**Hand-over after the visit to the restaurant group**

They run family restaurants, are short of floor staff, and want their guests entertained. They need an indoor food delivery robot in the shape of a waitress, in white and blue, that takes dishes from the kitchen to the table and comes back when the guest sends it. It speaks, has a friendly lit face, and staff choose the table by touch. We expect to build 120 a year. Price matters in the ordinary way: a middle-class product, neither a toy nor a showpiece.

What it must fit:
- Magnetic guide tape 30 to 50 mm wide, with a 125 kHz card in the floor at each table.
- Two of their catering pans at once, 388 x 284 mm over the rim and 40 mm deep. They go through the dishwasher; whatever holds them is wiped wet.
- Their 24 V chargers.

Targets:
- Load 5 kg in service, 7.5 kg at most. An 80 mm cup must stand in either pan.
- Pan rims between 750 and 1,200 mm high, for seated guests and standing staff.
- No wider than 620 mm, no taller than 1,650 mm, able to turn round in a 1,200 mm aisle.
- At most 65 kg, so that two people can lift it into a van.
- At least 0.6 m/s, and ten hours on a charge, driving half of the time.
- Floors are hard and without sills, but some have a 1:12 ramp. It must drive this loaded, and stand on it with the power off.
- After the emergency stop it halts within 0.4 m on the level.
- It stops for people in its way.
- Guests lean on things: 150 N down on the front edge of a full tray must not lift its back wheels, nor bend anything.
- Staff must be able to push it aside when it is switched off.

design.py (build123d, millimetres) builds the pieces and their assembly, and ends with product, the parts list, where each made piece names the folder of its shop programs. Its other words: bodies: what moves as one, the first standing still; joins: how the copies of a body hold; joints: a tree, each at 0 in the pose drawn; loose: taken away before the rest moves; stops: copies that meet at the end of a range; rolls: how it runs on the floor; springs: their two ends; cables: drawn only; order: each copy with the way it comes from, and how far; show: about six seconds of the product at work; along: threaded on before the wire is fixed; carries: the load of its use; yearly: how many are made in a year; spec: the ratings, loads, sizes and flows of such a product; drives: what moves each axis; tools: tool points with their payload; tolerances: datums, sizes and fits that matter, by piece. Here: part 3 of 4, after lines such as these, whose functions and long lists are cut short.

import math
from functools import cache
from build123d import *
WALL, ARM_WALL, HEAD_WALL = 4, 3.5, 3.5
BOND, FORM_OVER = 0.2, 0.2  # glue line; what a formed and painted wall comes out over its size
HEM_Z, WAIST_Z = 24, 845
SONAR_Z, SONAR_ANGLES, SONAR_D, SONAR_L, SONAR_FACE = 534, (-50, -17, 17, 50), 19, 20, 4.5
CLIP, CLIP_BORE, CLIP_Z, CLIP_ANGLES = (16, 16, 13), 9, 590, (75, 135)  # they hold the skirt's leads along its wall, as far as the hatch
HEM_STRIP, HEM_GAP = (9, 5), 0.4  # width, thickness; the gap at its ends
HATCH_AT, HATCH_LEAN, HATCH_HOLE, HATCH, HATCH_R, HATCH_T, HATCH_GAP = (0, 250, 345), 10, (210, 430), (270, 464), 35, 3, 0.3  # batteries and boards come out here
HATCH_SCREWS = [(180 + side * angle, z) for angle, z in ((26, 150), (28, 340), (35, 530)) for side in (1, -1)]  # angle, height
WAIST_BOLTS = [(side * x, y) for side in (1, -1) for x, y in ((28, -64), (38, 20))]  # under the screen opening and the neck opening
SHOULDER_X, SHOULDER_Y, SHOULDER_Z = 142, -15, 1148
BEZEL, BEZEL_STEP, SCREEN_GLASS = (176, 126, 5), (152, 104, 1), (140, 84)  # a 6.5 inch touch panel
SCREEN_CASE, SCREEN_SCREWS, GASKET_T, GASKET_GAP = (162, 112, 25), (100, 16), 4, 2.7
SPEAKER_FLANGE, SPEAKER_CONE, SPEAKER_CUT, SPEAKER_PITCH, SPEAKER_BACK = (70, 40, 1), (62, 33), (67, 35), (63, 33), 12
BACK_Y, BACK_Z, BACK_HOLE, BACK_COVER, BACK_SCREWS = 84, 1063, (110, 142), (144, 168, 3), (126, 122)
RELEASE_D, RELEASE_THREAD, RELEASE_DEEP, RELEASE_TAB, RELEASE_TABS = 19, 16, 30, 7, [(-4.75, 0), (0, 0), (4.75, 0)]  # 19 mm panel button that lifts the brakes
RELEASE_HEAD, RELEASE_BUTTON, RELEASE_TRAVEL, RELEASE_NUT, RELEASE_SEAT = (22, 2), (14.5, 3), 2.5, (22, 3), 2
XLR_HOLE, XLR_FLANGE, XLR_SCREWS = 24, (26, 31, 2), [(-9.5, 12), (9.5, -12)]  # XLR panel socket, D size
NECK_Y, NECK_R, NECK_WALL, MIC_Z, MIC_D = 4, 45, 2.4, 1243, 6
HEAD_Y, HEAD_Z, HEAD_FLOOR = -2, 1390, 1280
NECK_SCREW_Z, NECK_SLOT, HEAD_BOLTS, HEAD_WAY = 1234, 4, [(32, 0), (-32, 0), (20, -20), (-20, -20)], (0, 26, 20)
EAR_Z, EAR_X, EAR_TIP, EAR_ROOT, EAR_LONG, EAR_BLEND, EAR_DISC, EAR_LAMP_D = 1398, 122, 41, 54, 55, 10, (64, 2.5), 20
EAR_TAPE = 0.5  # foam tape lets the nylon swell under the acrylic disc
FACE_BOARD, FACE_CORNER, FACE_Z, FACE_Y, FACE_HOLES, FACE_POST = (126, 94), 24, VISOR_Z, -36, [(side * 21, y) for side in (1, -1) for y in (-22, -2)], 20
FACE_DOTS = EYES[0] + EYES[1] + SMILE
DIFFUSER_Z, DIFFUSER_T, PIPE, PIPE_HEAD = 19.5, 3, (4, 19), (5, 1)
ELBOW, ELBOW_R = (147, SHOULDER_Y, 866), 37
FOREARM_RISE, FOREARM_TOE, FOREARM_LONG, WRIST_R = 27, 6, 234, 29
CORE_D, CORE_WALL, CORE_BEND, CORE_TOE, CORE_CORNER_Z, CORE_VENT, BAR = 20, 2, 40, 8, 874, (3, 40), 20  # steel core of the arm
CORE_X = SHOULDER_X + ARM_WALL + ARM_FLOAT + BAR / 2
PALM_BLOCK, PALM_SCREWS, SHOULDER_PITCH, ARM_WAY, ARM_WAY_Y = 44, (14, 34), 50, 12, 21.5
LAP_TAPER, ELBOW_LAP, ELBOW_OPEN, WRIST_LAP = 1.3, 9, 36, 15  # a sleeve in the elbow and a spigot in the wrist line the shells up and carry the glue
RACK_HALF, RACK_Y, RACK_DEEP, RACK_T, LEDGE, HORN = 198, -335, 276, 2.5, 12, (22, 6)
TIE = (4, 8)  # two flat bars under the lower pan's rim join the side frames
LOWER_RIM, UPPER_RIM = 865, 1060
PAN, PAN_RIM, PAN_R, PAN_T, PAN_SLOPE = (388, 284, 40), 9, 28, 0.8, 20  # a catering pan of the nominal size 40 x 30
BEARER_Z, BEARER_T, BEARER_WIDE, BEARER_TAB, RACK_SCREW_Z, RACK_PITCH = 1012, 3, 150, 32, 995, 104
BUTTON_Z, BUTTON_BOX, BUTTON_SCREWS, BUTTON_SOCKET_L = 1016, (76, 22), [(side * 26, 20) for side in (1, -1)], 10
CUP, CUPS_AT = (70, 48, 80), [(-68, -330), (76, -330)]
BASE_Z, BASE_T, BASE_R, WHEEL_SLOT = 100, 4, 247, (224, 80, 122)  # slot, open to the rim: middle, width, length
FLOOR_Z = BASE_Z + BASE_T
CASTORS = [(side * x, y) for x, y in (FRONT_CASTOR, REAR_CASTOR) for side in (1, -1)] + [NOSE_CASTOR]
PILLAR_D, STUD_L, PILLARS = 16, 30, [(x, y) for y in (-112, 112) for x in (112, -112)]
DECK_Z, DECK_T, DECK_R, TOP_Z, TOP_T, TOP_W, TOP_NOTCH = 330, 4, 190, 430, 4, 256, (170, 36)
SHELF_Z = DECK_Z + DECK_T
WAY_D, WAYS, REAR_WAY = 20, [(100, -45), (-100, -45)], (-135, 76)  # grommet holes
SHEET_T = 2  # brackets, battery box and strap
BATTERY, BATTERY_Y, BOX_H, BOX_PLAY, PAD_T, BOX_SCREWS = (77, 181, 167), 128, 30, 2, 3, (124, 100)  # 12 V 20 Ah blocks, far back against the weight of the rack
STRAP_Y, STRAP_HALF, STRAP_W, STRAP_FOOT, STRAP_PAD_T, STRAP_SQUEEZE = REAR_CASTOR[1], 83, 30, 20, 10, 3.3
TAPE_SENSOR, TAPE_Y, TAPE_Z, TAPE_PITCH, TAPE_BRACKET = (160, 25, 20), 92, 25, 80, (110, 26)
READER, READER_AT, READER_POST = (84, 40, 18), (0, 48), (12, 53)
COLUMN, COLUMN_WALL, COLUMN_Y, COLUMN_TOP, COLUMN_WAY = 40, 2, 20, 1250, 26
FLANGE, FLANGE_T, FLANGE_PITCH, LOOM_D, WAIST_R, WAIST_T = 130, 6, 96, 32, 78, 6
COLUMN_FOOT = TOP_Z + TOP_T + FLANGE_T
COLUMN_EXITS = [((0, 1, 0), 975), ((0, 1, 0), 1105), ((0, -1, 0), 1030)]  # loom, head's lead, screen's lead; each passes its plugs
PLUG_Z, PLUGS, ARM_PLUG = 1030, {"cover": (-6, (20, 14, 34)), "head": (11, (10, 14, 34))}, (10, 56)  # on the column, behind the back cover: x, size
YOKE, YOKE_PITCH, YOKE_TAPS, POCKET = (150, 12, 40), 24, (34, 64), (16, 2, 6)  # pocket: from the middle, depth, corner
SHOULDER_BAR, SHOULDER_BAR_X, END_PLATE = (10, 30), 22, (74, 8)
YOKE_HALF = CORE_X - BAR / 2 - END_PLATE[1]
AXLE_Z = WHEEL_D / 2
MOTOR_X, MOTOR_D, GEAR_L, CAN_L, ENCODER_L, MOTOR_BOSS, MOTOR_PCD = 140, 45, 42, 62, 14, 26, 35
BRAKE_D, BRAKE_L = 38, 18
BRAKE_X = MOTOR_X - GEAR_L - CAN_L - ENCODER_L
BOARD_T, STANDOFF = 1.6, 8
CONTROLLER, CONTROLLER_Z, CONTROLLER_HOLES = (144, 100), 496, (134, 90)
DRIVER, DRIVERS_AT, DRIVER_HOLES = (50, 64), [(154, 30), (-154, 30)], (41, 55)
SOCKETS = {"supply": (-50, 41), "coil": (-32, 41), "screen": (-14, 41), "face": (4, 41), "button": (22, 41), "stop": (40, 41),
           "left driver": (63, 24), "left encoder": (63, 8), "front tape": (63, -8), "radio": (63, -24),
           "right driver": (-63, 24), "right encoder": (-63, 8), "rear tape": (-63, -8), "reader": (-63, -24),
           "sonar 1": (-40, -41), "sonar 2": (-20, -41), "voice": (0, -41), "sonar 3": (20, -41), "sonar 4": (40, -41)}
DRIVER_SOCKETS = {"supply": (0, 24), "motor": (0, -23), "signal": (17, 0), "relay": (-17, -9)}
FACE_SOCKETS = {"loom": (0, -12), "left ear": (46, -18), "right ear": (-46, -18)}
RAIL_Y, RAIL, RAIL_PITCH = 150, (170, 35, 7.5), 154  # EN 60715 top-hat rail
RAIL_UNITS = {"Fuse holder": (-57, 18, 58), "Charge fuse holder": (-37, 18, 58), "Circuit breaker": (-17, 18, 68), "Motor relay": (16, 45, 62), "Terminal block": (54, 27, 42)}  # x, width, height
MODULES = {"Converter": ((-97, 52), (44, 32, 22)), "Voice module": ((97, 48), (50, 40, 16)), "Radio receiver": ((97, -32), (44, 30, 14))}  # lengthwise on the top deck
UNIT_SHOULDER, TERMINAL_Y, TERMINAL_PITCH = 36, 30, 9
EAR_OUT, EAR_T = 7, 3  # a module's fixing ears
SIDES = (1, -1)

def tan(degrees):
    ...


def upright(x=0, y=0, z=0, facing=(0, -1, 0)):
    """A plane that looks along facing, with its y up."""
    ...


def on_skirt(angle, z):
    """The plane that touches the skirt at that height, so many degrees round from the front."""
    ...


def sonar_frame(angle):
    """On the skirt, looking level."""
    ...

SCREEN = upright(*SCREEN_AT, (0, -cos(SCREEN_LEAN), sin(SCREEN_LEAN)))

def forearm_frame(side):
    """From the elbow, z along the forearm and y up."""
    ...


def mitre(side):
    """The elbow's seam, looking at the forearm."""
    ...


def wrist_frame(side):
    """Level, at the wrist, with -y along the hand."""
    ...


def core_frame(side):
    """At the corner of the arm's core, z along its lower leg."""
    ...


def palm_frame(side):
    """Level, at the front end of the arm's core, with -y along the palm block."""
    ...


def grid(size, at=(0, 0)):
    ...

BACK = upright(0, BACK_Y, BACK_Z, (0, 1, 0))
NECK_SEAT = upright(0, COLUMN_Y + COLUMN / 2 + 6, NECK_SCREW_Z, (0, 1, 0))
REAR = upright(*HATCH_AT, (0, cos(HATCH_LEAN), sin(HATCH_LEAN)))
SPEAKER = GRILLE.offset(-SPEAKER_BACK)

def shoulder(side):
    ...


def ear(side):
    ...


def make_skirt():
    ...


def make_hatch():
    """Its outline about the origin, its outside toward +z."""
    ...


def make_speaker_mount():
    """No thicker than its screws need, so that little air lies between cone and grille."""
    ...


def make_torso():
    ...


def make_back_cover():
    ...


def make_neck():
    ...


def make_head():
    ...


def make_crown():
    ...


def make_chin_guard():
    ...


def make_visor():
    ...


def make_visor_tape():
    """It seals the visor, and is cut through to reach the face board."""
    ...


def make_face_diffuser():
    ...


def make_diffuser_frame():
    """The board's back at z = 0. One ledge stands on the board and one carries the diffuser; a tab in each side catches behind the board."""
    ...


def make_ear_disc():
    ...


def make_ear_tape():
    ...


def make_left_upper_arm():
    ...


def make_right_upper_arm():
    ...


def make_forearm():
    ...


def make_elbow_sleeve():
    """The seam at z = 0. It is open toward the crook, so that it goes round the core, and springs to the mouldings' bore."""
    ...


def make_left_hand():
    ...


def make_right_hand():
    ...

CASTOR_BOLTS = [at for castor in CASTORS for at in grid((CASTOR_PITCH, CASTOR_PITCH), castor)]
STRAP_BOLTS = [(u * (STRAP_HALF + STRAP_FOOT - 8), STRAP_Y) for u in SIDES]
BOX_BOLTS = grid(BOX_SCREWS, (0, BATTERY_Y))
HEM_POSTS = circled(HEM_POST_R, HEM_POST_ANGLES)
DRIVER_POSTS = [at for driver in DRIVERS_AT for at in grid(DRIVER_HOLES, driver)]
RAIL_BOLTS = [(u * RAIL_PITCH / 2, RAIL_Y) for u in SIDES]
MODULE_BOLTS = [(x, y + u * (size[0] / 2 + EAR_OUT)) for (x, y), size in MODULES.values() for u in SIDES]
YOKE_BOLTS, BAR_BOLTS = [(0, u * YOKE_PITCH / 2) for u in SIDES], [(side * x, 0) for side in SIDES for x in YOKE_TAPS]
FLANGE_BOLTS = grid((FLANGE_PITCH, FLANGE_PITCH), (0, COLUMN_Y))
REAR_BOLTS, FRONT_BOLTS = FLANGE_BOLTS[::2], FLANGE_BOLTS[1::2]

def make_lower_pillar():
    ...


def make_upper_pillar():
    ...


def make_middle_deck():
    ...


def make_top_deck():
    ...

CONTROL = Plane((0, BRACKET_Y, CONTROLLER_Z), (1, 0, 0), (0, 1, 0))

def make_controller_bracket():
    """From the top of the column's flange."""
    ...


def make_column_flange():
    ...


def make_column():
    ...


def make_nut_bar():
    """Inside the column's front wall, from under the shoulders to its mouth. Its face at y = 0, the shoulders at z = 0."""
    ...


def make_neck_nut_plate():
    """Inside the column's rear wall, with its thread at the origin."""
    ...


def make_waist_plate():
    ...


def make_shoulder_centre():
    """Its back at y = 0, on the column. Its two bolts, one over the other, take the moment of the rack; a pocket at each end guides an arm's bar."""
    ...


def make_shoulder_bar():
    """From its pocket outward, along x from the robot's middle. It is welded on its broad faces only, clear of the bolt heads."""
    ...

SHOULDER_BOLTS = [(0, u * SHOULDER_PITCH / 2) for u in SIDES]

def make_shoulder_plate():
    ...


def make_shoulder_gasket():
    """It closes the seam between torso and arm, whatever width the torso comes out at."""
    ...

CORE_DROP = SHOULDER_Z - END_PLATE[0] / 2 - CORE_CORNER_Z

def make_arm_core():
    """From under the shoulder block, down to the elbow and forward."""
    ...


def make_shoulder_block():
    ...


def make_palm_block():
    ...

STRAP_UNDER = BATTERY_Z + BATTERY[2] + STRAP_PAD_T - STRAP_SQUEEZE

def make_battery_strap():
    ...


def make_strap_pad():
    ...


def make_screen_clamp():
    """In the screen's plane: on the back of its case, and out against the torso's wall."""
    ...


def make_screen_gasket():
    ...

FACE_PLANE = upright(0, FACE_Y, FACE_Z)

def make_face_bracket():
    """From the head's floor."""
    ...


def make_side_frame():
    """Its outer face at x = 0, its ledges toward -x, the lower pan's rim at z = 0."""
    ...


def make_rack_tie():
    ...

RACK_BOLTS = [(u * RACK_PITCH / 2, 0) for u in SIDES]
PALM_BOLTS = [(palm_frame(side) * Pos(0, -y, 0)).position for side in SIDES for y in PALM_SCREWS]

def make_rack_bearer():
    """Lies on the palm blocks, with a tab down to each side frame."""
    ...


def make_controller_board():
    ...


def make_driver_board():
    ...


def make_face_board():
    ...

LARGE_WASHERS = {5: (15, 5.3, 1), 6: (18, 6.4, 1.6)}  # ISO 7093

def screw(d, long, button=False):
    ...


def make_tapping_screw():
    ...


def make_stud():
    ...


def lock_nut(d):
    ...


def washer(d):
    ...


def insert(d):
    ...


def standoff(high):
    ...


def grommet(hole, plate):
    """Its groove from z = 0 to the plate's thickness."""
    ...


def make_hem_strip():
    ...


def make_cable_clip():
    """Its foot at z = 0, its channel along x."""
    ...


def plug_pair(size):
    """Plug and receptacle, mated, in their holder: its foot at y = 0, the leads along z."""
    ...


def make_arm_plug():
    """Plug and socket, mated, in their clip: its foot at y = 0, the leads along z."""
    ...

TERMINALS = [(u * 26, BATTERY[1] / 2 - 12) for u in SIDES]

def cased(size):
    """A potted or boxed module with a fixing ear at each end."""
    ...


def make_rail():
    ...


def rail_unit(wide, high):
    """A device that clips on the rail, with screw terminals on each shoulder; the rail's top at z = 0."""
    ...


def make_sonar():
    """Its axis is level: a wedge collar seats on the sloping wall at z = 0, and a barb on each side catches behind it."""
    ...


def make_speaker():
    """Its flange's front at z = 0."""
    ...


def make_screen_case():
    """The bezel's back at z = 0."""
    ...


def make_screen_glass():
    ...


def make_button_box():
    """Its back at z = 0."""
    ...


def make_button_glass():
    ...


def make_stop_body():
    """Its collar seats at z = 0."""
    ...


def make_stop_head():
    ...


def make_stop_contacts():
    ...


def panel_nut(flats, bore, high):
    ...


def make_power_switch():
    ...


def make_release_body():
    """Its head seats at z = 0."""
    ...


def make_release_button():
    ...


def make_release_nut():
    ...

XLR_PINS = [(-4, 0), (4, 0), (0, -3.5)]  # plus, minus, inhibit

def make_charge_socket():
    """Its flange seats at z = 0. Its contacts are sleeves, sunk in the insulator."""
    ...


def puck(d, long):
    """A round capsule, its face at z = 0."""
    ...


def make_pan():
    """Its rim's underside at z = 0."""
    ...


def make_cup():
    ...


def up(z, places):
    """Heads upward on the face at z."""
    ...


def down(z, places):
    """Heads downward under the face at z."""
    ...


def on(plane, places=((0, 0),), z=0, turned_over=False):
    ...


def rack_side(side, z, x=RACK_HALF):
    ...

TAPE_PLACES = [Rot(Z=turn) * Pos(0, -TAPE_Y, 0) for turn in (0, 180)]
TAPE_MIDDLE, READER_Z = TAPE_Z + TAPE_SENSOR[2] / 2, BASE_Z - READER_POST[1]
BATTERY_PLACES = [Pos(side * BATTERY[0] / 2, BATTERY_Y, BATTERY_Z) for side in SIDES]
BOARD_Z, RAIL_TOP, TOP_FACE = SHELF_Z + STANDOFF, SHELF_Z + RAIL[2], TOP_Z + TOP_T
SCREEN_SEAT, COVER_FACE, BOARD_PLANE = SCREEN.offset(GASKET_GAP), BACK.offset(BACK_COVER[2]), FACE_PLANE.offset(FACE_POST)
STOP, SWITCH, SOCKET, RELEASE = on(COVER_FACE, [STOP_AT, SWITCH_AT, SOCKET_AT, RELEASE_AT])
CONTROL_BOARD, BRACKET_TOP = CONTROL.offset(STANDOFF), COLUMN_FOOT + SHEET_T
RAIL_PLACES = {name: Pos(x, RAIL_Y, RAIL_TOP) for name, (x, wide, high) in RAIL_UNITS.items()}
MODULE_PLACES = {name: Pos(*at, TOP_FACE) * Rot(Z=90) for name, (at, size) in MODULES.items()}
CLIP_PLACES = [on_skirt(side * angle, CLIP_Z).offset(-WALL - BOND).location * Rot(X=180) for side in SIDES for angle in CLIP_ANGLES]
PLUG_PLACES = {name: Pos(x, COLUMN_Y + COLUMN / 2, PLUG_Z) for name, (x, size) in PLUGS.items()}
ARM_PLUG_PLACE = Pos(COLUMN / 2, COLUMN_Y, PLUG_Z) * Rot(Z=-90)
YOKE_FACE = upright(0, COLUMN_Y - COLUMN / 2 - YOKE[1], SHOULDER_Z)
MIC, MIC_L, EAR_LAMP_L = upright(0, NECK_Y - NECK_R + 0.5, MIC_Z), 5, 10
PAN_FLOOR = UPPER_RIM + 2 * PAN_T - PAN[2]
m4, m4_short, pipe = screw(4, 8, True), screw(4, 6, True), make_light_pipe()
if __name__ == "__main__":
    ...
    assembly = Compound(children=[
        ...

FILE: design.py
        Pos(0, STRAP_Y, STRAP_UNDER - STRAP_PAD_T) * make_strap_pad(),  # Strap pad-1
        Pos(0, STRAP_Y, FLOOR_Z) * make_battery_strap(),  # Battery strap-1
        *[at * m4_short for at in up(FLOOR_Z + SHEET_T, BOX_BOLTS + STRAP_BOLTS)],  # Battery box screw
        *[at * make_lower_pillar() for at in up(FLOOR_Z, PILLARS)],  # Lower pillar
        *[at * make_stud() for at in up(DECK_Z + (DECK_T + STUD_L) / 2, PILLARS)],  # Pillar stud
        *[at * make_upper_pillar() for at in up(SHELF_Z, PILLARS)],  # Upper pillar
        *[at * screw(8, 16) for at in down(BASE_Z, PILLARS) + up(TOP_FACE, PILLARS)],  # Pillar screw
        Pos(0, 0, DECK_Z) * make_middle_deck(),  # Middle deck-1
        *[at * standoff(STANDOFF) for at in up(SHELF_Z, DRIVER_POSTS) + on(CONTROL, grid(CONTROLLER_HOLES))],  # Board standoff
        Pos(Z=COLUMN_FOOT) * make_controller_bracket(),  # Controller bracket-1
        CONTROL_BOARD.location * make_controller_board(),  # Controller board-1
        *[at * make_driver_board() for at in up(BOARD_Z, DRIVERS_AT)],  # Driver board
        *[at * screw(3, 6) for at in up(BOARD_Z + BOARD_T, DRIVER_POSTS) + on(CONTROL_BOARD, grid(CONTROLLER_HOLES), BOARD_T)],  # Board screw
        Pos(0, RAIL_Y, SHELF_Z) * make_rail(),  # Mounting rail-1
        RAIL_PLACES["Fuse holder"] * rail_unit(*RAIL_UNITS["Fuse holder"][1:]),  # Fuse holder-1
        RAIL_PLACES["Charge fuse holder"] * rail_unit(*RAIL_UNITS["Charge fuse holder"][1:]),  # Charge fuse holder-1
        RAIL_PLACES["Circuit breaker"] * rail_unit(*RAIL_UNITS["Circuit breaker"][1:]),  # Circuit breaker-1
        RAIL_PLACES["Motor relay"] * rail_unit(*RAIL_UNITS["Motor relay"][1:]),  # Motor relay-1
        RAIL_PLACES["Terminal block"] * rail_unit(*RAIL_UNITS["Terminal block"][1:]),  # Terminal block-1
        MODULE_PLACES["Converter"] * cased(MODULES["Converter"][1]),  # Converter-1
        MODULE_PLACES["Voice module"] * cased(MODULES["Voice module"][1]),  # Voice module-1
        MODULE_PLACES["Radio receiver"] * cased(MODULES["Radio receiver"][1]),  # Radio receiver-1
        *[at * m4 for at in up(SHELF_Z + 1, RAIL_BOLTS) + up(TOP_FACE + EAR_T, MODULE_BOLTS)],  # Deck screw
        Pos(0, 0, TOP_Z) * make_top_deck(),  # Top deck-1
        down(TOP_FACE, [(0, COLUMN_Y)])[0] * grommet(LOOM_D, TOP_T),  # Loom grommet-1
        Pos(0, COLUMN_Y, TOP_FACE) * make_column_flange(),  # Column flange-1
        Pos(0, COLUMN_Y, COLUMN_FOOT) * make_column(),  # Column-1
        Pos(0, 0, WAIST_Z - WALL - WAIST_T) * make_waist_plate(),  # Waist plate-1
        Pos(0, COLUMN_Y - COLUMN / 2 + COLUMN_WALL, SHOULDER_Z) * make_nut_bar(),  # Nut bar-1
        upright(0, COLUMN_Y + COLUMN / 2 - COLUMN_WALL, NECK_SCREW_Z).location * make_neck_nut_plate(),  # Neck nut plate-1
        *[upright(0, COLUMN_Y, z, way).offset(COLUMN / 2 - COLUMN_WALL).location * grommet(COLUMN_WAY, COLUMN_WALL) for way, z in COLUMN_EXITS],  # Column grommet
        *[at * screw(8, 25) for at in up(COLUMN_FOOT, FRONT_BOLTS) + up(BRACKET_TOP, REAR_BOLTS)],  # Flange bolt
        *[at * lock_nut(8) for at in down(TOP_Z, FLANGE_BOLTS)],  # Flange nut
        Pos() * make_skirt(),  # Skirt-1
        Pos(Z=HEM_Z - HEM_STRIP[1]) * make_hem_strip(),  # Hem strip-1
        *[sonar_frame(angle).location * make_sonar() for angle in SONAR_ANGLES],  # Range sensor
        *[at * make_cable_clip() for at in CLIP_PLACES],  # Cable clip
        Pos() * make_speaker_mount(),  # Speaker mount-1
        SPEAKER.location * make_speaker(),  # Loudspeaker-1
        *[at * make_tapping_screw() for at in on(SPEAKER, grid(SPEAKER_PITCH), -SPEAKER_FLANGE[2], True)],  # Speaker screw
        REAR.location * make_hatch(),  # Hatch-1
        *[at * insert(4) for at in [on_skirt(*at).location for at in HATCH_SCREWS] + on(BACK, grid(BACK_SCREWS))],  # Cover insert
        *[at * m4 for at in [on_skirt(*at).offset(HATCH_GAP + HATCH_T + FORM_OVER).location for at in HATCH_SCREWS] + on(COVER_FACE, grid(BACK_SCREWS))],  # Cover screw
        Pos() * make_torso(),  # Torso-1
        *[at * washer(6) for at in up(WAIST_Z + WALL, WAIST_BOLTS)],  # Waist washer
        *[at * screw(6, 16, True) for at in up(WAIST_Z + WALL + LARGE_WASHERS[6][2], WAIST_BOLTS)],  # Waist screw, thread lock
        Pos(0, COLUMN_Y - COLUMN / 2, SHOULDER_Z) * make_shoulder_centre(),  # Shoulder centre-1
        *[Pos(0, SHOULDER_Y, SHOULDER_Z) * Rot(Z=turn) * make_shoulder_bar() for turn in (0, 180)],  # Shoulder bar
        *[shoulder(side).offset(YOKE_HALF - SHOULDER_X).location * make_shoulder_plate() for side in SIDES],  # Shoulder plate

        *[shoulder(side).offset(-GASKET_GAP).location * Rot(Z=90 - side * 90) * make_shoulder_gasket() for side in SIDES],  # Shoulder gasket
        *[at * screw(8, 25) for at in on(YOKE_FACE, YOKE_BOLTS)],  # Shoulder centre bolt, thread lock
        *[at * screw(8, 20) for at in on(YOKE_FACE, BAR_BOLTS, SHOULDER_BAR[0] - POCKET[1])],  # Shoulder bar bolt, thread lock
        *[shoulder(side).offset(CORE_X - SHOULDER_X).location * make_shoulder_block() for side in SIDES],  # Shoulder block
        *[Pos(side * CORE_X, SHOULDER_Y, CORE_CORNER_Z + CORE_DROP) * Rot(Z=-side * CORE_TOE) * make_arm_core() for side in SIDES],  # Arm core
        *[palm_frame(side) * make_palm_block() for side in SIDES],  # Palm block
        *[at * screw(8, 25) for side in SIDES for at in on(shoulder(side), SHOULDER_BOLTS, YOKE_HALF - SHOULDER_X, True)],  # Shoulder bolt, thread lock
        Pos() * make_left_upper_arm(),  # Left upper arm-1
        Pos() * make_right_upper_arm(),  # Right upper arm-1
        *[mitre(side).location * make_elbow_sleeve() for side in SIDES],  # Elbow sleeve
        *[forearm_frame(side).location * make_forearm() for side in SIDES],  # Forearm
        wrist_frame(1) * make_left_hand(),  # Left hand-1
        wrist_frame(-1) * make_right_hand(),  # Right hand-1
        Pos(0, RACK_Y, BEARER_Z) * make_rack_bearer(),  # Rack bearer-1
        *[Pos(at.X, at.Y, BEARER_Z + BEARER_T) * screw(6, 16, True) for at in PALM_BOLTS],  # Bearer screw
        *[Pos(side * RACK_HALF, RACK_Y, LOWER_RIM) * Rot(Z=90 - side * 90) * make_side_frame() for side in SIDES],  # Side frame
        *[at * screw(5, 12, True) for side in SIDES for at in on(rack_side(side, RACK_SCREW_Z), RACK_BOLTS)],  # Side frame screw
        *[at * lock_nut(5) for side in SIDES for at in on(rack_side(side, RACK_SCREW_Z), RACK_BOLTS, -RACK_T - BEARER_T, True)],  # Side frame nut
        *[Pos(0, RACK_Y + way * (RACK_DEEP - TIE[0]) / 2, LOWER_RIM - RACK_T - TIE[1] / 2) * make_rack_tie() for way in SIDES],  # Rack tie
        rack_side(1, BUTTON_Z).location * make_button_box(),  # Return button-1
        rack_side(1, BUTTON_Z).offset(BUTTON_BOX[1]).location * make_button_glass(),  # Return button glass-1
        *[at * m4 for at in on(rack_side(1, BUTTON_Z), BUTTON_SCREWS, -RACK_T, True)],  # Button screw
        *[Pos(0, RACK_Y, z) * make_pan() for z in (LOWER_RIM, UPPER_RIM)],  # Pan
        *[at * make_cup() for at in up(PAN_FLOOR, CUPS_AT)],  # Cup
        SCREEN.location * make_screen_gasket(),  # Screen gasket-1
        SCREEN_SEAT.location * make_screen_case(),  # Touch screen-1
        SCREEN_SEAT.offset(BEZEL[2] - 3).location * make_screen_glass(),  # Touch screen glass-1
        *[SCREEN.location * Rot(Z=turn) * make_screen_clamp() for turn in (0, 180)],  # Screen clamp
        *[at * m4 for at in on(SCREEN_SEAT, grid(SCREEN_SCREWS), -SCREEN_CASE[2] - SHEET_T, True)],  # Screen screw
        BACK.location * make_back_cover(),  # Back cover-1
        STOP * make_stop_body(),  # Emergency stop body-1
        STOP * make_stop_head(),  # Emergency stop head-1
        STOP * Pos(Z=-BACK_COVER[2] - 6) * panel_nut(26, 22, 6),  # Emergency stop nut-1
        STOP * make_stop_contacts(),  # Emergency stop contacts-1
        SWITCH * make_power_switch(),  # Power switch-1
        RELEASE * make_release_body(),  # Brake release switch-1
        RELEASE * make_release_button(),  # Brake release button-1
        RELEASE * Pos(Z=RELEASE_SEAT - BACK_COVER[2]) * make_release_nut(),  # Brake release nut-1
        SOCKET * make_charge_socket(),  # Charge socket-1
        *[at * screw(3, 10) for at in on(Plane(SOCKET), XLR_SCREWS, XLR_FLANGE[2])],  # Charge socket screw
        *[at * lock_nut(3) for at in on(Plane(SOCKET), XLR_SCREWS, -BACK_COVER[2], True)],  # Charge socket nut
        PLUG_PLACES["cover"] * plug_pair(PLUGS["cover"][1]),  # Cover plug-1
        PLUG_PLACES["head"] * plug_pair(PLUGS["head"][1]),  # Head plug-1
        ARM_PLUG_PLACE * make_arm_plug(),  # Arm plug-1
        Pos() * make_neck(),  # Neck-1
        NECK_SEAT.location * screw(4, 12, True),  # Neck screw, thread lock-1
        MIC.location * puck(MIC_D, MIC_L),  # Microphone-1
        Pos() * make_head(),  # Head-1
        Pos(0, 0, HEAD_FLOOR + HEAD_WALL) * make_face_bracket(),  # Face bracket-1
        *[at * screw(4, 12, True) for at in down(HEAD_FLOOR - WALL, HEAD_BOLTS)],  # Head screw, thread lock
        *[at * standoff(FACE_POST) for at in on(FACE_PLANE, FACE_HOLES)],  # Face standoff
        BOARD_PLANE.location * make_face_board(),  # Face board-1
        *[at * screw(3, 6) for at in on(BOARD_PLANE, FACE_HOLES, BOARD_T)],  # Face board screw
        BOARD_PLANE.location * make_diffuser_frame(),  # Diffuser frame-1
        BOARD_PLANE.offset(DIFFUSER_Z).location * make_face_diffuser(),  # Face diffuser-1
        *[at * pipe for at in on(BOARD_PLANE, FACE_DOTS, DIFFUSER_Z + DIFFUSER_T)],  # Light pipe
        *[ear(side).location * puck(EAR_LAMP_D - 0.1, EAR_LAMP_L) for side in SIDES],  # Ear lamp
        *[ear(side).location * make_ear_tape() for side in SIDES],  # Ear tape
        *[ear(side).offset(EAR_TAPE).location * make_ear_disc() for side in SIDES],  # Ear disc
        Pos() * make_visor_tape(),  # Visor tape-1
        Pos() * make_visor(),  # Visor-1
        Pos() * make_crown(),  # Crown-1
        Pos() * make_chin_guard(),  # Chin guard-1
    ])


# ---- Harness

LOOM_Z = TOP_Z - 22


def lead(d, colour, *corners, first="chassis"):
    """A cable from corner to corner, each rounded to four and a half diameters."""
    points = [Vector(corner) for corner in corners]
    ways = [(b - a).normalized() for a, b in zip(points, points[1:])]
    room = [(b - a).length * (0.95 if k in (0, len(ways) - 1) else 0.48) for k, (a, b) in enumerate(zip(points, points[1:]))]
    through = [(points[0], ways[0])]
    for k, corner in enumerate(points[1:-1]):
        back = min(4.5 * d * tan(max(ways[k].get_angle(ways[k + 1]), 30) / 2), room[k], room[k + 1])
        through += [(corner - ways[k] * back, ways[k]), (corner + ways[k + 1] * back, ways[k + 1])]
    through.append((points[-1], ways[-1]))
    return {"d": d, "finish": f"{colour} plastic", "through": [["chassis" if k else first, rounded_off(at), rounded_off(way)] for k, (at, way) in enumerate(through)]}


def twin(d, apart, *corners):
    """A red and a black core side by side."""
    return [lead(d, colour, *[Vector(corner) + Vector(apart) * (way / 2) for corner in corners]) for colour, way in (("red", 1), ("black", -1))]


def rounded_off(vector):
    return [round(v, 3) for v in vector]


def rise(at, z):
    """From a terminal straight up to z."""
    return [tuple(at), (*tuple(at)[:2], z)]


def drop(at, z):
    return rise(at, z)[::-1]


def socket(name, out=24):
    """The last run of a lead into a socket of the controller."""
    return [spot(CONTROL_BOARD, *SOCKETS[name], BOARD_T + z) for z in (out, 0)]


def driver_socket(side, name):
    (x, y), (u, v) = DRIVERS_AT[side < 0], DRIVER_SOCKETS[name]
    return (x + u, y + v, BOARD_Z + BOARD_T)


def terminal(unit, way, row):
    """row: -1 in front of the rail, 1 behind it."""
    x, wide, _ = RAIL_UNITS[unit]
    return (x + (way - (wide // TERMINAL_PITCH - 1) / 2) * TERMINAL_PITCH, RAIL_Y + row * TERMINAL_Y, RAIL_TOP + UNIT_SHOULDER - 5)


def module(name, x=0, y=0):
    at, size = MODULES[name]
    return (at[0] + x, at[1] + y, TOP_FACE + size[2])


def pole(battery, number):
    return (BATTERY_PLACES[battery] * Pos(*TERMINALS[number], BATTERY[2])).position


def spot(place, *at):
    return tuple((getattr(place, "location", place) * Pos(*at)).position)


def out_of_column(number, x, y, high=0):
    """From inside the column through one of its grommets."""
    way, z = COLUMN_EXITS[number]
    return [(x, COLUMN_Y + y, z + high), (x, COLUMN_Y + way[1] * (COLUMN - 2 - high), z + high)]


def loom(x, y, high, plug_x):
    """From under the top deck up the column, out at its back, and into a plug from below."""
    plug_y = COLUMN_Y + COLUMN / 2 + 7 - high / 2
    return [(x, COLUMN_Y + y, LOOM_Z), *out_of_column(0, x, y, high), (plug_x, plug_y, PLUG_Z - 20), (plug_x, plug_y, PLUG_Z)]


def to_loom(name):
    """From a socket in the controller's lowest row down under the top deck."""
    bend, end = socket(name, 20)
    return [end, bend, (*bend[:2], LOOM_Z)]


def round_deck(side, name):
    """Up beside the top deck, to a socket at the controller's end."""
    bend, end = socket(name)
    x = side * (TOP_W / 2 + 14)
    return [(x, -12, 392), (x, -12, end[2]), (x - side * 14, *bend[1:]), bend, end]


def along_skirt(angle, high):
    """From that angle through the clips on its side of the skirt."""
    side, (first, last) = 1 if angle > 0 else -1, CLIP_ANGLES
    reach = -WALL - BOND - CLIP[2] / 2
    through = lambda turn: [spot(on_skirt(side * turn, CLIP_Z), side * x, high, reach - abs(x) / 40) for x in (-24, 24)]
    return [*through(first), spot(on_skirt(side * (first + last) / 2, CLIP_Z), 0, high, reach - 2), *through(last)]


def up_way(way, x, y, low, high):
    return [(way[0] + x, way[1] + y, low), (way[0] + x, way[1] + y, high)]


def power_leads():
    over_rail, low, beside = TOP_Z + 6, 392, -TOP_W / 2 - 22
    plug_y, plug_top = COLUMN_Y + COLUMN / 2 + 7, PLUG_Z + PLUGS["cover"][1][2]
    live, switched = spot(SWITCH, 0, -4, -25), spot(SWITCH, 0, 4, -25)
    plus, minus, inhibit = [spot(SOCKET, *at, -27) for at in XLR_PINS]
    tail = lambda x, dy, loop, at: [*rise((x, plug_y + dy, plug_top), PLUG_Z + loop), (x - loop + 10, at[1] - 16, PLUG_Z + loop), (x - loop + 10, at[1] - 16, at[2]), (at[0], at[1] - 16, at[2]), at]  # a loop, to lay the cover aside
    to_converter = lambda y: [(beside, y, TOP_Z + 52), *drop(module("Converter", 0, y - MODULES["Converter"][0][1]), TOP_Z + 52)]
    return [
        lead(3, "red", *rise(pole(0, 1), DECK_Z - 28), *drop(pole(1, 0), DECK_Z - 28)),
        lead(3, "red", *rise(pole(1, 1), low), *drop(terminal("Fuse holder", 0, 1), low)),
        lead(3, "black", *rise(pole(0, 0), low), *drop(terminal("Terminal block", 2, 1), low)),
        lead(2.5, "red", *rise(terminal("Fuse holder", 1, -1), TOP_Z - 10), *drop(terminal("Charge fuse holder", 0, 1), TOP_Z - 10)),
        lead(3, "red", *rise(terminal("Fuse holder", 0, -1), LOOM_Z), *loom(-7.5, 4, -3, -13)),
        lead(3, "orange", *rise(terminal("Circuit breaker", 0, -1), LOOM_Z), *loom(-7.5, -1, 2, -13)),
        lead(2.5, "red", *rise(terminal("Charge fuse holder", 0, -1), LOOM_Z), *loom(-3.5, 4, -3, -8)),
        lead(2.5, "black", *rise(terminal("Terminal block", 1, -1), LOOM_Z), *loom(-3.5, -1, 2, -8)),
        lead(4, "red", *to_loom("stop"), *loom(0.5, 6, -5, -1)),
        lead(3, "red", *tail(-13, 2, 84, live)), lead(3, "orange", *tail(-13, -2, 88, switched)),
        lead(2.5, "red", *tail(-8, 2, 96, plus)), lead(2.5, "black", *tail(-8, -2, 100, minus)), lead(1.5, "white", *tail(-4, 0, 104, inhibit)),
        *[lead(2, "red", *rise((1, plug_y + 2 * way, plug_top), plug_top + 16), (1, 68 + 2 * way, PLUG_Z + 75), (1, 68 + 2 * way, PLUG_Z + 100), (80, 50 + 2 * way, PLUG_Z + 100),
               spot(STOP, -46, way * 40, -36), spot(STOP, 0, way * 40, -36), spot(STOP, 0, way * 19, -36)) for way in SIDES],
        lead(2, "yellow", *rise(terminal("Motor relay", 2, -1), LOOM_Z), *loom(0.5, 2, 0, -4)),
        *[lead(2, colour, *rise((x, plug_y + 5, plug_top), plug_top + 12), (x, 74, PLUG_Z + 70), (x, 74, PLUG_Z + loop), (loop - 18, 50, PLUG_Z + loop),
               spot(RELEASE, 54 - loop, 0, 58 - loop), spot(RELEASE, *tab, 58 - loop), spot(RELEASE, *tab, -RELEASE_DEEP - RELEASE_TAB))
          for colour, x, loop, tab in zip(("yellow", "red"), (-4, -8), (106, 110), RELEASE_TABS[::2])],  # brake release: to the relay, and from the charge fuse's way in the plug
        lead(3, "orange", *rise(terminal("Circuit breaker", 1, 1), low), *drop(terminal("Motor relay", 1, 1), low)),
        lead(2.5, "orange", *rise(terminal("Circuit breaker", 0, 1), over_rail), (beside + 12, 140, over_rail), (beside, 44, over_rail), *to_converter(44)),
        lead(2.5, "black", *rise(terminal("Terminal block", 0, -1), low), (30, 92, low), (-92, 88, low), (beside, 38, low), *to_converter(38)),
        lead(4, "grey", *rise(module("Converter", 0, 14), TOP_Z + 52), (-100, 96, TOP_Z + 52), (-100, *socket("supply", 28)[0][1:]), *socket("supply", 28)),
        lead(3, "grey", *socket("coil")[::-1], (SOCKETS["coil"][0], RAIL_Y - TERMINAL_Y, TOP_Z - 6), *drop(terminal("Motor relay", 0, -1), low + 4)),
    ]


def drive_leads(side):
    name, way, x = "left" if side > 0 else "right", WAYS[side < 0], side * (BRAKE_X + ENCODER_L / 2)
    z, (supply, motor, signal, relay) = AXLE_Z + MOTOR_D / 2 - 3, [Vector(driver_socket(side, socket_name)) for socket_name in DRIVER_SOCKETS]
    plug = lambda out, reach: [(x + side * out, -8, z), (x + side * out, way[1] + reach, z)]
    behind = lambda at, y, z, pin: [*rise(at, z), (at[0], y, z), (side * 95, y - 10, z), (side * 150, 120, z), *drop(supply + Vector(pin, 0, 0), z)]
    (bend, end), coil = socket(f"{name} driver"), side * (BRAKE_X - BRAKE_L / 2)
    return [
        lead(3, "orange", *behind(terminal("Motor relay", 4 if side > 0 else 0, 1), 208, 404, -2)),
        lead(3, "black", *behind(terminal("Terminal block", 1 if side > 0 else 0, 1), 204, 410, 2)),
        lead(4, "white", *rise(terminal("Motor relay", 4 if side > 0 else 1, -1), 398), (side * 70, 84, 398), *drop(relay, 398)),  # the motor's contact, and the brake's supply
        lead(3, "grey", end, bend, (side * 140, *bend[1:]), *drop(signal, end[2])),
        lead(4, "black", *plug(2, 4), *up_way(way, side * 3, 4, z, 378), *drop(motor + Vector(2, 0, 0), 378), first=f"{name} carrier"),
        lead(2.5, "yellow", (coil, 0, AXLE_Z + BRAKE_D / 2), (coil, -16, z + 5), (coil, way[1] + 1, z + 5), *up_way(way, -side * 1, 0, z + 5, 372), *drop(motor + Vector(-4, 0, 0), 372), first=f"{name} carrier"),
        lead(3, "grey", *plug(-2, -4), *up_way(way, -side * 2, -4, z, 384), *round_deck(side, f"{name} encoder"), first=f"{name} carrier"),
    ]


def sensor_leads():
    glands = [spot(at, TAPE_SENSOR[0] / 2 - 12, -TAPE_SENSOR[1] / 2, TAPE_Z + TAPE_SENSOR[2] + 6) for at in TAPE_PLACES]
    radio, voice, over = socket("radio"), socket("voice"), CLIP_Z - 28

    def sonar(k, angle):
        bend, end = socket(f"sonar {k}", 30)
        return lead(3, "black", *[spot(sonar_frame(angle), 0, 0, -SONAR_L - z) for z in (0, 22)], *along_skirt(angle, 2 * (-1) ** k), (*bend[:2], CLIP_Z), bend, end)

    return [
        lead(3, "black", *rise(glands[0], 72), *up_way(WAYS[0], 3, -4, 72, 388), *round_deck(1, "front tape")),
        lead(3, "black", *rise(glands[1], 72), *up_way(REAR_WAY, 0, 3, 72, 296), *up_way(WAYS[1], -3, -4, 296, 388), *round_deck(-1, "rear tape")),
        lead(3, "blue", *rise((-20, READER_AT[1] + 12, READER_Z), 70), *up_way(REAR_WAY, 0, -3, 70, 290), *up_way(WAYS[1], 4, 3, 290, 392), *round_deck(-1, "reader")),
        lead(3, "grey", *rise(module("Radio receiver"), radio[0][2]), (120, *radio[0][1:]), *radio),
        lead(4, "grey", *rise(module("Voice module", 0, 16), over), (*voice[0][:2], over), *voice),
        *[sonar(k, angle) for k, angle in enumerate(SONAR_ANGLES, 1)],
    ]


def upper_leads():
    face, (head_x, head_plug) = {name: spot(BOARD_PLANE, *at, 0) for name, at in FACE_SOCKETS.items()}, PLUGS["head"]
    arm, hand, way_y = forearm_frame(1), wrist_frame(1), SHOULDER_Y + ARM_WAY_Y
    arm_plug = lambda z: spot(ARM_PLUG_PLACE, 0, ARM_PLUG[0] / 2 + 1, z)
    to_head = lambda x, high: [*rise((head_x, COLUMN_Y + COLUMN / 2 + 7 - high, PLUG_Z + head_plug[2]), PLUG_Z + head_plug[2] + 8), *out_of_column(1, x, 3, high)[::-1]]
    return [
        lead(4, "black", *to_loom("screen"), (0, COLUMN_Y - 7, LOOM_Z), *out_of_column(2, 0, -7)[:1], (0, -36, COLUMN_EXITS[2][1]), spot(SCREEN_SEAT, 0, -35, -60), spot(SCREEN_SEAT, 0, -35, -SCREEN_CASE[2])),
        *twin(1.5, (1.7, 0, 0), *rise(module("Voice module", 10, 16), TOP_Z + 46), (72, 102, TOP_Z + 46), (72, 102, LOOM_Z), (-6, COLUMN_Y - 7, LOOM_Z), *out_of_column(2, -6, -7),
              spot(SPEAKER, -22, 0, -50), spot(SPEAKER, -22, 0, -7)),
        lead(4, "grey", *to_loom("face"), *loom(5.5, 4, -2, head_x)),
        lead(4, "grey", *to_head(5, 0), (5, COLUMN_Y + 3, face["loom"][2]), face["loom"]),
        *twin(1.2, (1.4, 0, 0), *rise(module("Voice module", -10, 16), TOP_Z + 40), (78, 108, TOP_Z + 40), (78, 108, LOOM_Z), *loom(1, 0, 4, head_x)),
        *twin(1.2, (1.4, 0, 0), *to_head(1, 4), (1, COLUMN_Y + 3, COLUMN_TOP + 14), (0, -14, COLUMN_TOP + 14), (0, -21, MIC_Z), spot(MIC, 0, 0, -MIC_L)),
        lead(3, "grey", *to_loom("button"), (5.5, COLUMN_Y - 2, LOOM_Z), *out_of_column(0, 5.5, -2, 4), (arm_plug(0)[0] + 4, 52, PLUG_Z - 45), arm_plug(-24), arm_plug(0)),
        lead(3, "grey", arm_plug(ARM_PLUG[1]), arm_plug(ARM_PLUG[1] + 24), (90, way_y, SHOULDER_Z), (CORE_X + 3, way_y, SHOULDER_Z), (CORE_X, way_y - 4, 1000), (ELBOW[0], SHOULDER_Y + 6, ELBOW[2] - 10),
             spot(arm, 4, -12, 100), spot(arm, 16, -6, FOREARM_LONG), spot(hand, 22, -50, 17), spot(hand, 22, -88, 24), spot(hand, 54, -88, 24),
             (RACK_HALF - BUTTON_SOCKET_L - 16, RACK_Y, RACK_SCREW_Z), (RACK_HALF - BUTTON_SOCKET_L, RACK_Y, RACK_SCREW_Z)),  # it is laid in the arm before the shells are glued, with its M8 plugs on
        *[core for side, name in zip(SIDES, ("left ear", "right ear")) for core in twin(1.5, (0, 0, 2), face[name], (face[name][0], FACE_Y, face[name][2]), spot(ear(side), 0, 0, -50), spot(ear(side), 0, 0, -EAR_LAMP_L))],
    ]


# ---- Product

def copies(name, first=1, last=None):
    return [f"{name}-{k}" for k in range(first, (last or first) + 1)]


def put(names, way=None, travel=30):
    return {"put": names, **({"from": rounded_off(way), "travel": travel} if way else {})}


def steer(names, *moves):
    """Brought in by several straight moves, listed from its place outward."""
    return {"put": names, "path": [rounded_off(move) for move in moves]}


def group(name, steps, way, travel):
    return [{"group": name, "steps": steps}, put([f"@{name}"], way, travel)]


def made(material, finish, *names, **more):
    return {name: {"folder": name.lower().replace(" ", "_"), "material": material, "finish": finish, **more} for name in names}


def standard(size, *names, **more):
    return {name: {"bought": size, **more} for name in names}


def unit(name, material, finish, grams, **more):
    return {"bought": name, "material": material, "finish": finish, "grams": grams, **more}


def thread(d, start, end, male=False, pitch=None):
    return {"male": male, "d": d, "pitch": pitch or {3: 0.5, 4: 0.7, 5: 0.8, 6: 1, 8: 1.25}[d], "from": rounded_off(start), "to": rounded_off(end)}


def tapped_holes(d, places, z0, z1):
    return [thread(d, (x, y, z0), (x, y, z1)) for x, y in places]


def hex_standoff(high):
    return unit(f"brass board spacer M3 x {high}, stud and tapped end", "brass", "brass", round(0.2 * high, 1), threads=[thread(3, (0, 0, 0), (0, 0, -6), True), thread(3, (0, 0, high), (0, 0, high - 6))])


def rubber_grommet(hole, plate):
    return unit(f"push-in cable grommet, hole {hole}, plate {plate}", "rubber", "black rubber", 2)


UP, DOWN, FRONT, BEHIND = (0, 0, 1), (0, 0, -1), (0, -1, 0), (0, 1, 0)
WHEELS = [("left", 1, 1), ("right", -1, 2)]  # name, side, number of its copies
CASTOR_NUMBERS = range(1, len(CASTORS) + 1)
WHITE, BLUE, FRAME, BRIGHT = "white paint", "#1420a0 paint", "dark grey paint", "zinc steel"
STEEL, FREE_CUTTING, C45, STAINLESS, ALLOY = "mild steel S235", "free-cutting steel 11SMnPb30", "steel C45", "stainless steel 304", "aluminium 6061-T6"
MOTOR = "planetary gear motor 45 mm, brushed DC 24 V 25 W, 27:1, 111 rpm, 1.98 N m, with suppression capacitors, two-channel Hall encoder and spring-applied stopping and holding brake 0.08 N m, coil 24 V 2 W"
CASTOR, COUPLING = "swivel castor, top plate 60 x 60, 50 x 20 polyurethane, 70 kg", "Oldham coupling 25 x 30, bores 10, 5 N m, for 1.5 mm of offset and 3 degrees"
STOP_BUTTON = "latching emergency stop, 22 mm mount, 40 mm mushroom, normally closed"
PUSH_BUTTON = "panel push button 19 mm, momentary, raised, 5 A"
PANEL, TOUCH = "6.5 inch serial touch screen in a panel case, 12 V 3 W", "glass touch button in a surface box, with M8 socket, 12 V 0.2 W"


def drive_steps(name, side, k):
    out, inward, four = (side, 0, 0), (-side, 0, 0), (4 * k - 3, 4 * k)
    bearing = lambda n: put(copies("Bearing outer ring", n) + copies("Bearing inner ring", n), out, 40)
    cartridge = [put(copies("Bearing block", k)), bearing(k), put(copies("Outer spacer", k) + copies("Inner spacer", k), out), bearing(k + 2), put(copies("Circlip", k), out, 10),
                 put(copies("Axle", k), inward, 65), put(copies("Coupling hub", k + 2), inward, 15), put(copies("Set screw, thread lock", k + 2), UP, 15)]
    drive = [put(copies(f"{name.title()} carrier")), put(copies("Gear motor", k) + copies("Motor brake", k) + copies("Motor shaft", k), inward), put(copies("Motor screw, thread lock", *four), out, 60),
             put(copies("Coupling hub", k), out, 45), put(copies("Set screw, thread lock", k), UP), put(copies("Coupling spider", k), out, 35),
             *group(f"{name} bearings", cartridge, out, 40), put(copies("Bearing block screw, thread lock", *four), out, 60), put(copies("Inner spacer", k + 2), out), put(copies("Key", k), UP, 40),
             *group(f"{name} wheel", [put(copies("Wheel hub", k)), put(copies("Tyre", k), out, 50)], out, 50), put(copies("Hub washer", k), out, 10), put(copies("Hub screw, thread lock", k), out, 15)]
    block = [put(copies("Pivot block", k)), put(copies("Pivot bush", 2 * k - 1), out, 15), put(copies("Pivot bush", 2 * k), inward, 15)]
    return [*group(f"{name} pivot", block, DOWN, 20), put(copies("Pivot block screw, thread lock", 2 * k - 1, 2 * k), UP), put(copies("Spring post", k), DOWN), put(copies("Spring post screw, thread lock", k), UP),
            put(copies("Buffer", k), DOWN), put(copies("Spring", k), DOWN, 90), *group(f"{name} drive", drive, DOWN, 120), put(copies("Pivot pin", k), out, 130), put(copies("Pin clip", k), DOWN, 80),
            put(copies("Buffer", k + 2), DOWN), put(copies("Stop washer", k), DOWN), put(copies("Stop screw, thread lock", k), DOWN)]


def base_steps():
    steps = [put(copies("Base plate")), *[step for wheel in WHEELS for step in drive_steps(*wheel)], put(copies("Castor block", 1, len(CASTORS)), DOWN, 100)]
    steps += [put([f"Castor {part}-{k}" for part in ("plate", "fork", "wheel")], DOWN, 80) for k in CASTOR_NUMBERS]
    steps += [put(copies("Castor bolt", 1, len(CASTOR_BOLTS)), DOWN, 120), put(copies("Castor nut", 1, len(CASTOR_BOLTS)), UP)]
    for k, way in ((1, BEHIND), (2, FRONT)):
        sensor = [put(copies("Tape sensor bracket", k)), put(copies("Tape sensor", k), -Vector(way)), put(copies("Tape sensor screw", 2 * k - 1, 2 * k), way)]
        steps += group(f"tape sensor {k}", sensor, DOWN, 110)
    return steps + [put(copies("Bracket screw", 1, 4), DOWN, 110), put(copies("Reader post", 1, 2), DOWN, 110), put(copies("Card reader"), DOWN, 60),
                    put(copies("Reader screw", 1, 2), DOWN, 110), put(copies("Ballast plate"), DOWN, 110), put(copies("Ballast screw, thread lock", 1, 4), DOWN, 110), put(copies("Hem post", 1, len(HEM_POSTS)), DOWN, 110), put(copies("Hem post screw, thread lock", 1, len(HEM_POSTS)), UP),
                    put(copies("Plate grommet", 1, 3), UP), put(copies("Lower pillar", 1, 4), UP), put(copies("Pillar screw", 1, 4), DOWN, 120),
                    put(copies("Battery box"), UP, 240), put(copies("Battery box screw", 1, 4), UP, 240), put(copies("Battery pad"), UP, 240), put(copies("Battery liner"), UP, 240),
                    put(copies("Battery", 1), UP, 240), put(copies("Battery", 2), UP, 240),
                    *group("strap", [put(copies("Battery strap")), put(copies("Strap pad"), DOWN, 180)], UP, 240), put(copies("Battery box screw", 5, 6), UP, 240), put(copies("Pillar stud", 1, 4), UP)]


def deck_steps():
    deck = [put(copies("Middle deck")), put(copies("Plate grommet", 4, 5), UP), put(copies("Board standoff", 1, 8), UP), put(copies("Driver board", 1, 2), UP), put(copies("Board screw", 1, 8), UP),
            put(copies("Mounting rail"), UP), put(copies("Deck screw", 1, 2), UP), *[put(copies(name), UP) for name in RAIL_UNITS]]
    top = [put(copies("Top deck")), put(copies("Loom grommet"), DOWN), put([f"{name}-1" for name in MODULES], UP), put(copies("Deck screw", 3, 8), UP)]
    column = [put(copies("Column")), put(copies("Column flange"), DOWN), put(copies("Waist plate"), UP, 430), put(copies("Nut bar"), UP, 150), put(copies("Neck nut plate"), UP),
              *[put(copies("Column grommet", k), way, 90) for k, (way, z) in enumerate(COLUMN_EXITS, 1)]]
    return [*group("deck", deck, UP, 30), put(copies("Upper pillar", 1, 4), UP, 90), *group("top deck", top, UP, 30), put(copies("Pillar screw", 5, 8), UP),
            *group("column", column, UP, 30), put(copies("Controller bracket"), BEHIND, 90), put(copies("Flange bolt", 1, 4), UP, 120), put(copies("Flange nut", 1, 4), DOWN, 20),
            put(copies("Board standoff", 9, 12), BEHIND, 60), put(copies("Controller board"), BEHIND, 60), put(copies("Board screw", 9, 12), BEHIND, 60)]


def body_steps():
    skirt = [put(copies("Skirt")), *[put(copies("Cover insert", k), on_skirt(*at).z_dir, 100) for k, at in enumerate(HATCH_SCREWS, 1)], put(copies("Hem strip"), DOWN),
             *[put(copies("Range sensor", k), sonar_frame(angle).z_dir, 150) for k, angle in enumerate(SONAR_ANGLES, 1)],
             *[steer(copies("Cable clip", k), Plane(at).z_dir * 40, (0, 0, -CLIP_Z)) for k, at in enumerate(CLIP_PLACES, 1)]]
    speaker = [put(copies("Speaker mount")), put(copies("Loudspeaker"), -SPEAKER.z_dir), put(copies("Speaker screw", 1, 4), -SPEAKER.z_dir, 50)]
    torso = [put(copies("Torso")), put(copies("Cover insert", 7, 10), BEHIND), *[put(copies("Shoulder gasket", k), (side, 0, 0)) for _, side, k in WHEELS],
             {"group": "speaker", "steps": speaker}, steer(["@speaker"], SPEAKER.z_dir * -50, (0, 200, 0))]
    return [*group("skirt", skirt, UP, COLUMN_TOP), *group("torso", torso, UP, 420), *[put(copies(name, 1, 4), UP, 420) for name in ("Waist washer", "Waist screw, thread lock")],
            put(copies("Shoulder centre"), FRONT, 160), put(copies("Shoulder centre bolt, thread lock", 1, 2), FRONT, 200)]


def arm_steps(name, side, k):
    along, across, core, inward = forearm_frame(side).z_dir, forearm_frame(side).y_dir, core_frame(side).z_dir, (-side, 0, 0)
    half_off = mitre(side).z_dir * (ELBOW_LAP / 2)
    arm = [put(copies("Arm core", k)), put(copies("Shoulder block", k), UP), put(copies("Palm block", k), core), put(copies(f"{name.title()} upper arm"), UP, 380),
           *group(f"{name} shoulder", [put(copies("Shoulder bar", k)), put(copies("Shoulder plate", k), (side, 0, 0))], inward, 60), put(copies("Shoulder bolt, thread lock", 2 * k - 1, 2 * k), inward, 140),
           put(copies("Elbow sleeve", k), mitre(side).z_dir, 350), steer(copies("Forearm", k), half_off, half_off + mitre(side).y_dir * LAP_TAPER, along * 20 + across * 8, along * 222, across * -8, along * 140), put(copies(f"{name.title()} hand"), core, 130)]
    return [*group(f"{name} arm", arm, (side, 0, 0), 280), put(copies("Shoulder bar bolt, thread lock", 2 * k - 1, 2 * k), FRONT, 400)]


def rack_steps():
    frame = [put(copies("Side frame", 1)), put(copies("Rack tie", 1, 2), DOWN), put(copies("Side frame", 2), (-1, 0, 0))]
    return [put(copies("Rack bearer"), UP, 250), put(copies("Bearer screw", 1, 4), UP), *group("rack", frame, FRONT, 300),
            put(copies("Side frame screw", 1, 2), (1, 0, 0), 90), put(copies("Side frame screw", 3, 4), (-1, 0, 0), 90),
            *[steer(copies("Side frame nut", 2 * k - 1, 2 * k), (-side * 12, 0, 0), (0, 0, -60)) for _, side, k in WHEELS],
            put(copies("Return button") + copies("Return button glass"), (1, 0, 0), 110), steer(copies("Button screw", 1, 2), (-40, 0, 0), (0, 0, 250))]

def top_steps():
    behind_screen = -SCREEN.z_dir
    cover = [put(copies("Back cover")), put(copies("Emergency stop body") + copies("Emergency stop head"), BEHIND), put(copies("Emergency stop nut"), FRONT), put(copies("Emergency stop contacts"), FRONT),
             put(copies("Brake release switch") + copies("Brake release button"), BEHIND, 80), put(copies("Brake release nut"), FRONT, 60),
             put(copies("Power switch"), BEHIND, 70), put(copies("Charge socket"), BEHIND, 70), put(copies("Charge socket screw", 1, 2), BEHIND, 60), put(copies("Charge socket nut", 1, 2), FRONT, 60)]
    diffuser = [put(copies("Diffuser frame")), put(copies("Face diffuser"), FRONT), put(copies("Light pipe", 1, len(FACE_DOTS)), FRONT)]
    head = [put(copies("Head")), steer(copies("Face bracket"), (0, 0, 43), (0, -130, 0)), put(copies("Neck"), DOWN, 30), put(copies("Microphone"), FRONT, 80), put(copies("Head screw, thread lock", 1, 4), DOWN, 110),
            put(copies("Face standoff", 1, 4), FRONT, 90), put(copies("Face board"), FRONT, 70), put(copies("Face board screw", 1, 4), FRONT, 70), *group("diffuser", diffuser, FRONT, 70),
            *[put(copies(name, k), (side, 0, 0), 20) for name in ("Ear lamp", "Ear tape", "Ear disc") for _, side, k in WHEELS], put(copies("Visor tape"), FRONT, 60), put(copies("Visor"), FRONT, 60),
            put(copies("Crown"), UP, 80), put(copies("Chin guard"), FRONT, 90)]
    return [put(copies("Screen gasket"), SCREEN.z_dir), put(copies("Touch screen") + copies("Touch screen glass"), SCREEN.z_dir, 60),
            *[steer(copies("Screen clamp", k), behind_screen * 26, (-side * 20, 0, -40), (0, 112, 0), (-side * 30, 0, 0), (0, 60, 0)) for _, side, k in WHEELS],
            *[steer(copies("Screen screw", 2 * k - 1, 2 * k), behind_screen * 15, (-side * 10, 0, -40), (0, 160, 0)) for _, side, k in WHEELS],
            put(copies("Cover plug") + copies("Head plug"), BEHIND, 90), steer(copies("Arm plug"), (5, 0, 0), (0, 120, 0)),
            *group("back cover", cover, BEHIND, 70), put(copies("Cover screw", 7, 10), BEHIND), *group("head", head, UP, 70), put(copies("Neck screw, thread lock"), BEHIND),
            put(copies("Hatch"), REAR.z_dir, 160), *[put(copies("Cover screw", k), on_skirt(*at).z_dir, 100) for k, at in enumerate(HATCH_SCREWS, 1)],
            steer(copies("Pan", 1), (0, 0, PAN[2] + 3), (0, -320, 0)), put(copies("Pan", 2), UP, 60), put(copies("Cup", 1, 2), UP, 60)]


def carrier_copies(name, side, k):
    return (copies(f"{name.title()} carrier") + [f"{piece}-{k}" for piece in ("Gear motor", "Motor brake", "Bearing block", "Outer spacer", "Circlip", "Pivot pin", "Pin clip")]
            + copies("Motor screw, thread lock", 4 * k - 3, 4 * k) + copies("Bearing block screw, thread lock", 4 * k - 3, 4 * k) + [f"Bearing outer ring-{n}" for n in (k, k + 2)])


def wheel_copies(name, side, k):
    return ([f"{piece}-{k}" for piece in ("Motor shaft", "Coupling spider", "Axle", "Key", "Wheel hub", "Tyre", "Hub washer", "Hub screw, thread lock")]
            + [f"{piece}-{n}" for piece in ("Coupling hub", "Set screw, thread lock", "Bearing inner ring", "Inner spacer") for n in (k, k + 2)])


def side_joins(name, side, k):
    arm, hand = f"{name.title()} upper arm-1", f"{name.title()} hand-1"
    return [*[[f"Bearing {ring} ring-{n}", f"{seat}-{k}", "press"] for ring, seat in (("outer", "Bearing block"), ("inner", "Axle")) for n in (k, k + 2)],  # the outer rings are a push fit in H7, between lip and circlip
            *[[bush, f"Pivot block-{k}", "press"] for bush in copies("Pivot bush", 2 * k - 1, 2 * k)], [f"Tyre-{k}", f"Wheel hub-{k}", "glue"], [f"Buffer-{k}", f"Spring post-{k}", "glue"],
            [f"Shoulder plate-{k}", f"Shoulder bar-{k}", "weld"],  # MIG
            [f"Arm core-{k}", f"Shoulder block-{k}", "weld"], [f"Arm core-{k}", f"Palm block-{k}", "weld"], *[[tie, f"Side frame-{k}", "weld"] for tie in copies("Rack tie", 1, 2)],  # TIG
            [arm, f"Shoulder plate-{k}", "glue"], [arm, f"Elbow sleeve-{k}", "glue"], [f"Forearm-{k}", f"Elbow sleeve-{k}", "glue"],  # elastic polyurethane on primed nylon, in a jig
            [hand, f"Forearm-{k}", "glue"], [hand, f"Palm block-{k}", "glue"], [f"Shoulder gasket-{k}", "Torso-1", "glue"],
            [f"Ear lamp-{k}", "Head-1", "glue"], [f"Ear tape-{k}", "Head-1", "glue"], [f"Ear disc-{k}", f"Ear tape-{k}", "glue"], ["Pan-2", f"Side frame-{k}", "rests"], [f"Cup-{k}", "Pan-2", "rests"]]


product = {
    "name": "Waitress robot, a tape-guided restaurant food delivery robot",
    "yearly": 120,
    "pieces": {
        **made("PA6", WHITE, "Skirt", "Left upper arm", "Right upper arm", "Forearm"), **made("PA6", WHITE, "Head", inside="black paint"), **made("PA6", BLUE, "Torso"),
        **made("PA12", WHITE, "Neck", "Left hand", "Right hand"), **made("PA12", BLUE, "Crown", "Chin guard"), **made("PA12", "grey plastic", "Speaker mount", "Elbow sleeve"),
        **made("ABS", WHITE, "Hatch"), **made("ABS", BLUE, "Back cover"), **made("acrylic", "#1020e0 clear", "Visor"), **made("acrylic", "#3040ff plastic", "Ear disc", "Face diffuser"),
        **made("PA12", "white plastic", "Diffuser frame"),
        **made(STEEL, FRAME, "Base plate", "Middle deck", "Top deck", "Column flange", "Column", "Waist plate", "Nut bar", "Neck nut plate", "Shoulder centre", "Shoulder bar", "Shoulder plate",
               "Shoulder block", "Ballast plate", "Palm block", "Left carrier", "Right carrier", "Battery box", "Battery strap", "Controller bracket", "Screen clamp", "Face bracket"),
        **made("steel E355", FRAME, "Arm core"), **made(FREE_CUTTING, BRIGHT, "Lower pillar", "Upper pillar", "Spring post"), **made(C45, "blackened steel", "Axle", "Pivot pin", "Inner spacer"),
        **made(ALLOY, "aluminium", "Castor block", "Hem post", "Pivot block", "Bearing block", "Outer spacer", "Wheel hub"), **made("aluminium 5052-H32", "aluminium", "Tape sensor bracket"),
        **made(STAINLESS, "stainless steel", "Side frame", "Rack tie", "Rack bearer"), **made("spring steel", BRIGHT, "Spring"), **made("acetal (POM)", "white plastic", "Reader post"),
        **made("rubber", "black rubber", "Tyre", "Buffer", "Battery pad"), **made("foam", "black rubber", "Screen gasket", "Shoulder gasket", "Strap pad"),
        **made("FR4", "green plastic", "Controller board", "Driver board"), **made("FR4", "white plastic", "Face board"),
        **standard("ISO4762 M3x6", "Board screw", "Face board screw"), **standard("ISO4762 M3x10", "Charge socket screw"),
        **standard("ISO4762 M4x60", "Reader screw"), **standard("ISO4762 M4x20", "Ballast screw, thread lock"), **standard("ISO4762 M5x10", "Motor screw, thread lock"), **standard("ISO4762 M4x10", "Bearing block screw, thread lock"),
        **standard("ISO4762 M6x45", "Castor bolt"), **standard("ISO4762 M8x20", "Shoulder bar bolt, thread lock"), **standard("ISO4762 M8x16", "Spring post screw, thread lock", "Hem post screw, thread lock", "Pillar screw"),
        **standard("ISO4762 M8x25", "Flange bolt", "Shoulder bolt, thread lock", "Shoulder centre bolt, thread lock"), **standard("ISO7380 M4x12", "Neck screw, thread lock", "Head screw, thread lock"),
        **standard("ISO7380 M4x8", "Tape sensor screw", "Deck screw", "Cover screw", "Screen screw"),
        **standard("ISO7380 M4x6", "Bracket screw", "Battery box screw"), **standard("ISO7380 M5x10", "Stop screw, thread lock", "Hub screw, thread lock"),
        **standard("ISO7380 M6x16", "Pivot block screw, thread lock", "Waist screw, thread lock"), **standard("ISO4026 M4x8", "Set screw, thread lock"), **standard("TAPPING 2.9x6.5", "Speaker screw"),
        **standard("ISO10511 M3", "Charge socket nut"), **standard("ISO7040 M6", "Castor nut"), **standard("ISO7040 M8", "Flange nut"), **standard(f"ROD M8x{STUD_L}", "Pillar stud"), **standard("DIN6799 8", "Pin clip"),
        **{name: {"bought": size, "material": STAINLESS, "finish": "stainless steel"}  # the rack is washed
           for name, size in (("Side frame screw", "ISO7380 M5x12"), ("Side frame nut", "ISO7040 M5"), ("Bearer screw", "ISO7380 M6x16"), ("Button screw", "ISO7380 M4x8"))},
        **standard("INSERT M4x4", "Cover insert"), **standard("BEARING 6201", "Bearing outer ring", "Bearing inner ring"),
        **dict.fromkeys(("Stop washer", "Hub washer"), unit("large or penny washer ISO7093 M5, 15 x 1, zinc steel", "zinc steel", BRIGHT, 1.2)),
        "Waist washer": unit("large or penny washer ISO7093 M6, 18 x 1.6, zinc steel", "zinc steel", BRIGHT, 2.8),
        "Board standoff": hex_standoff(STANDOFF), "Face standoff": hex_standoff(FACE_POST),
        "Plate grommet": rubber_grommet(WAY_D, BASE_T), "Loom grommet": rubber_grommet(LOOM_D, TOP_T), "Column grommet": rubber_grommet(COLUMN_WAY, COLUMN_WALL),
        "Hem strip": unit("self-adhesive rubber strip 9 x 5, cut to length", "rubber", "black rubber", 85), "Cable clip": unit("self-adhesive cable clip, 9 mm", "PA6", "white plastic", 1),
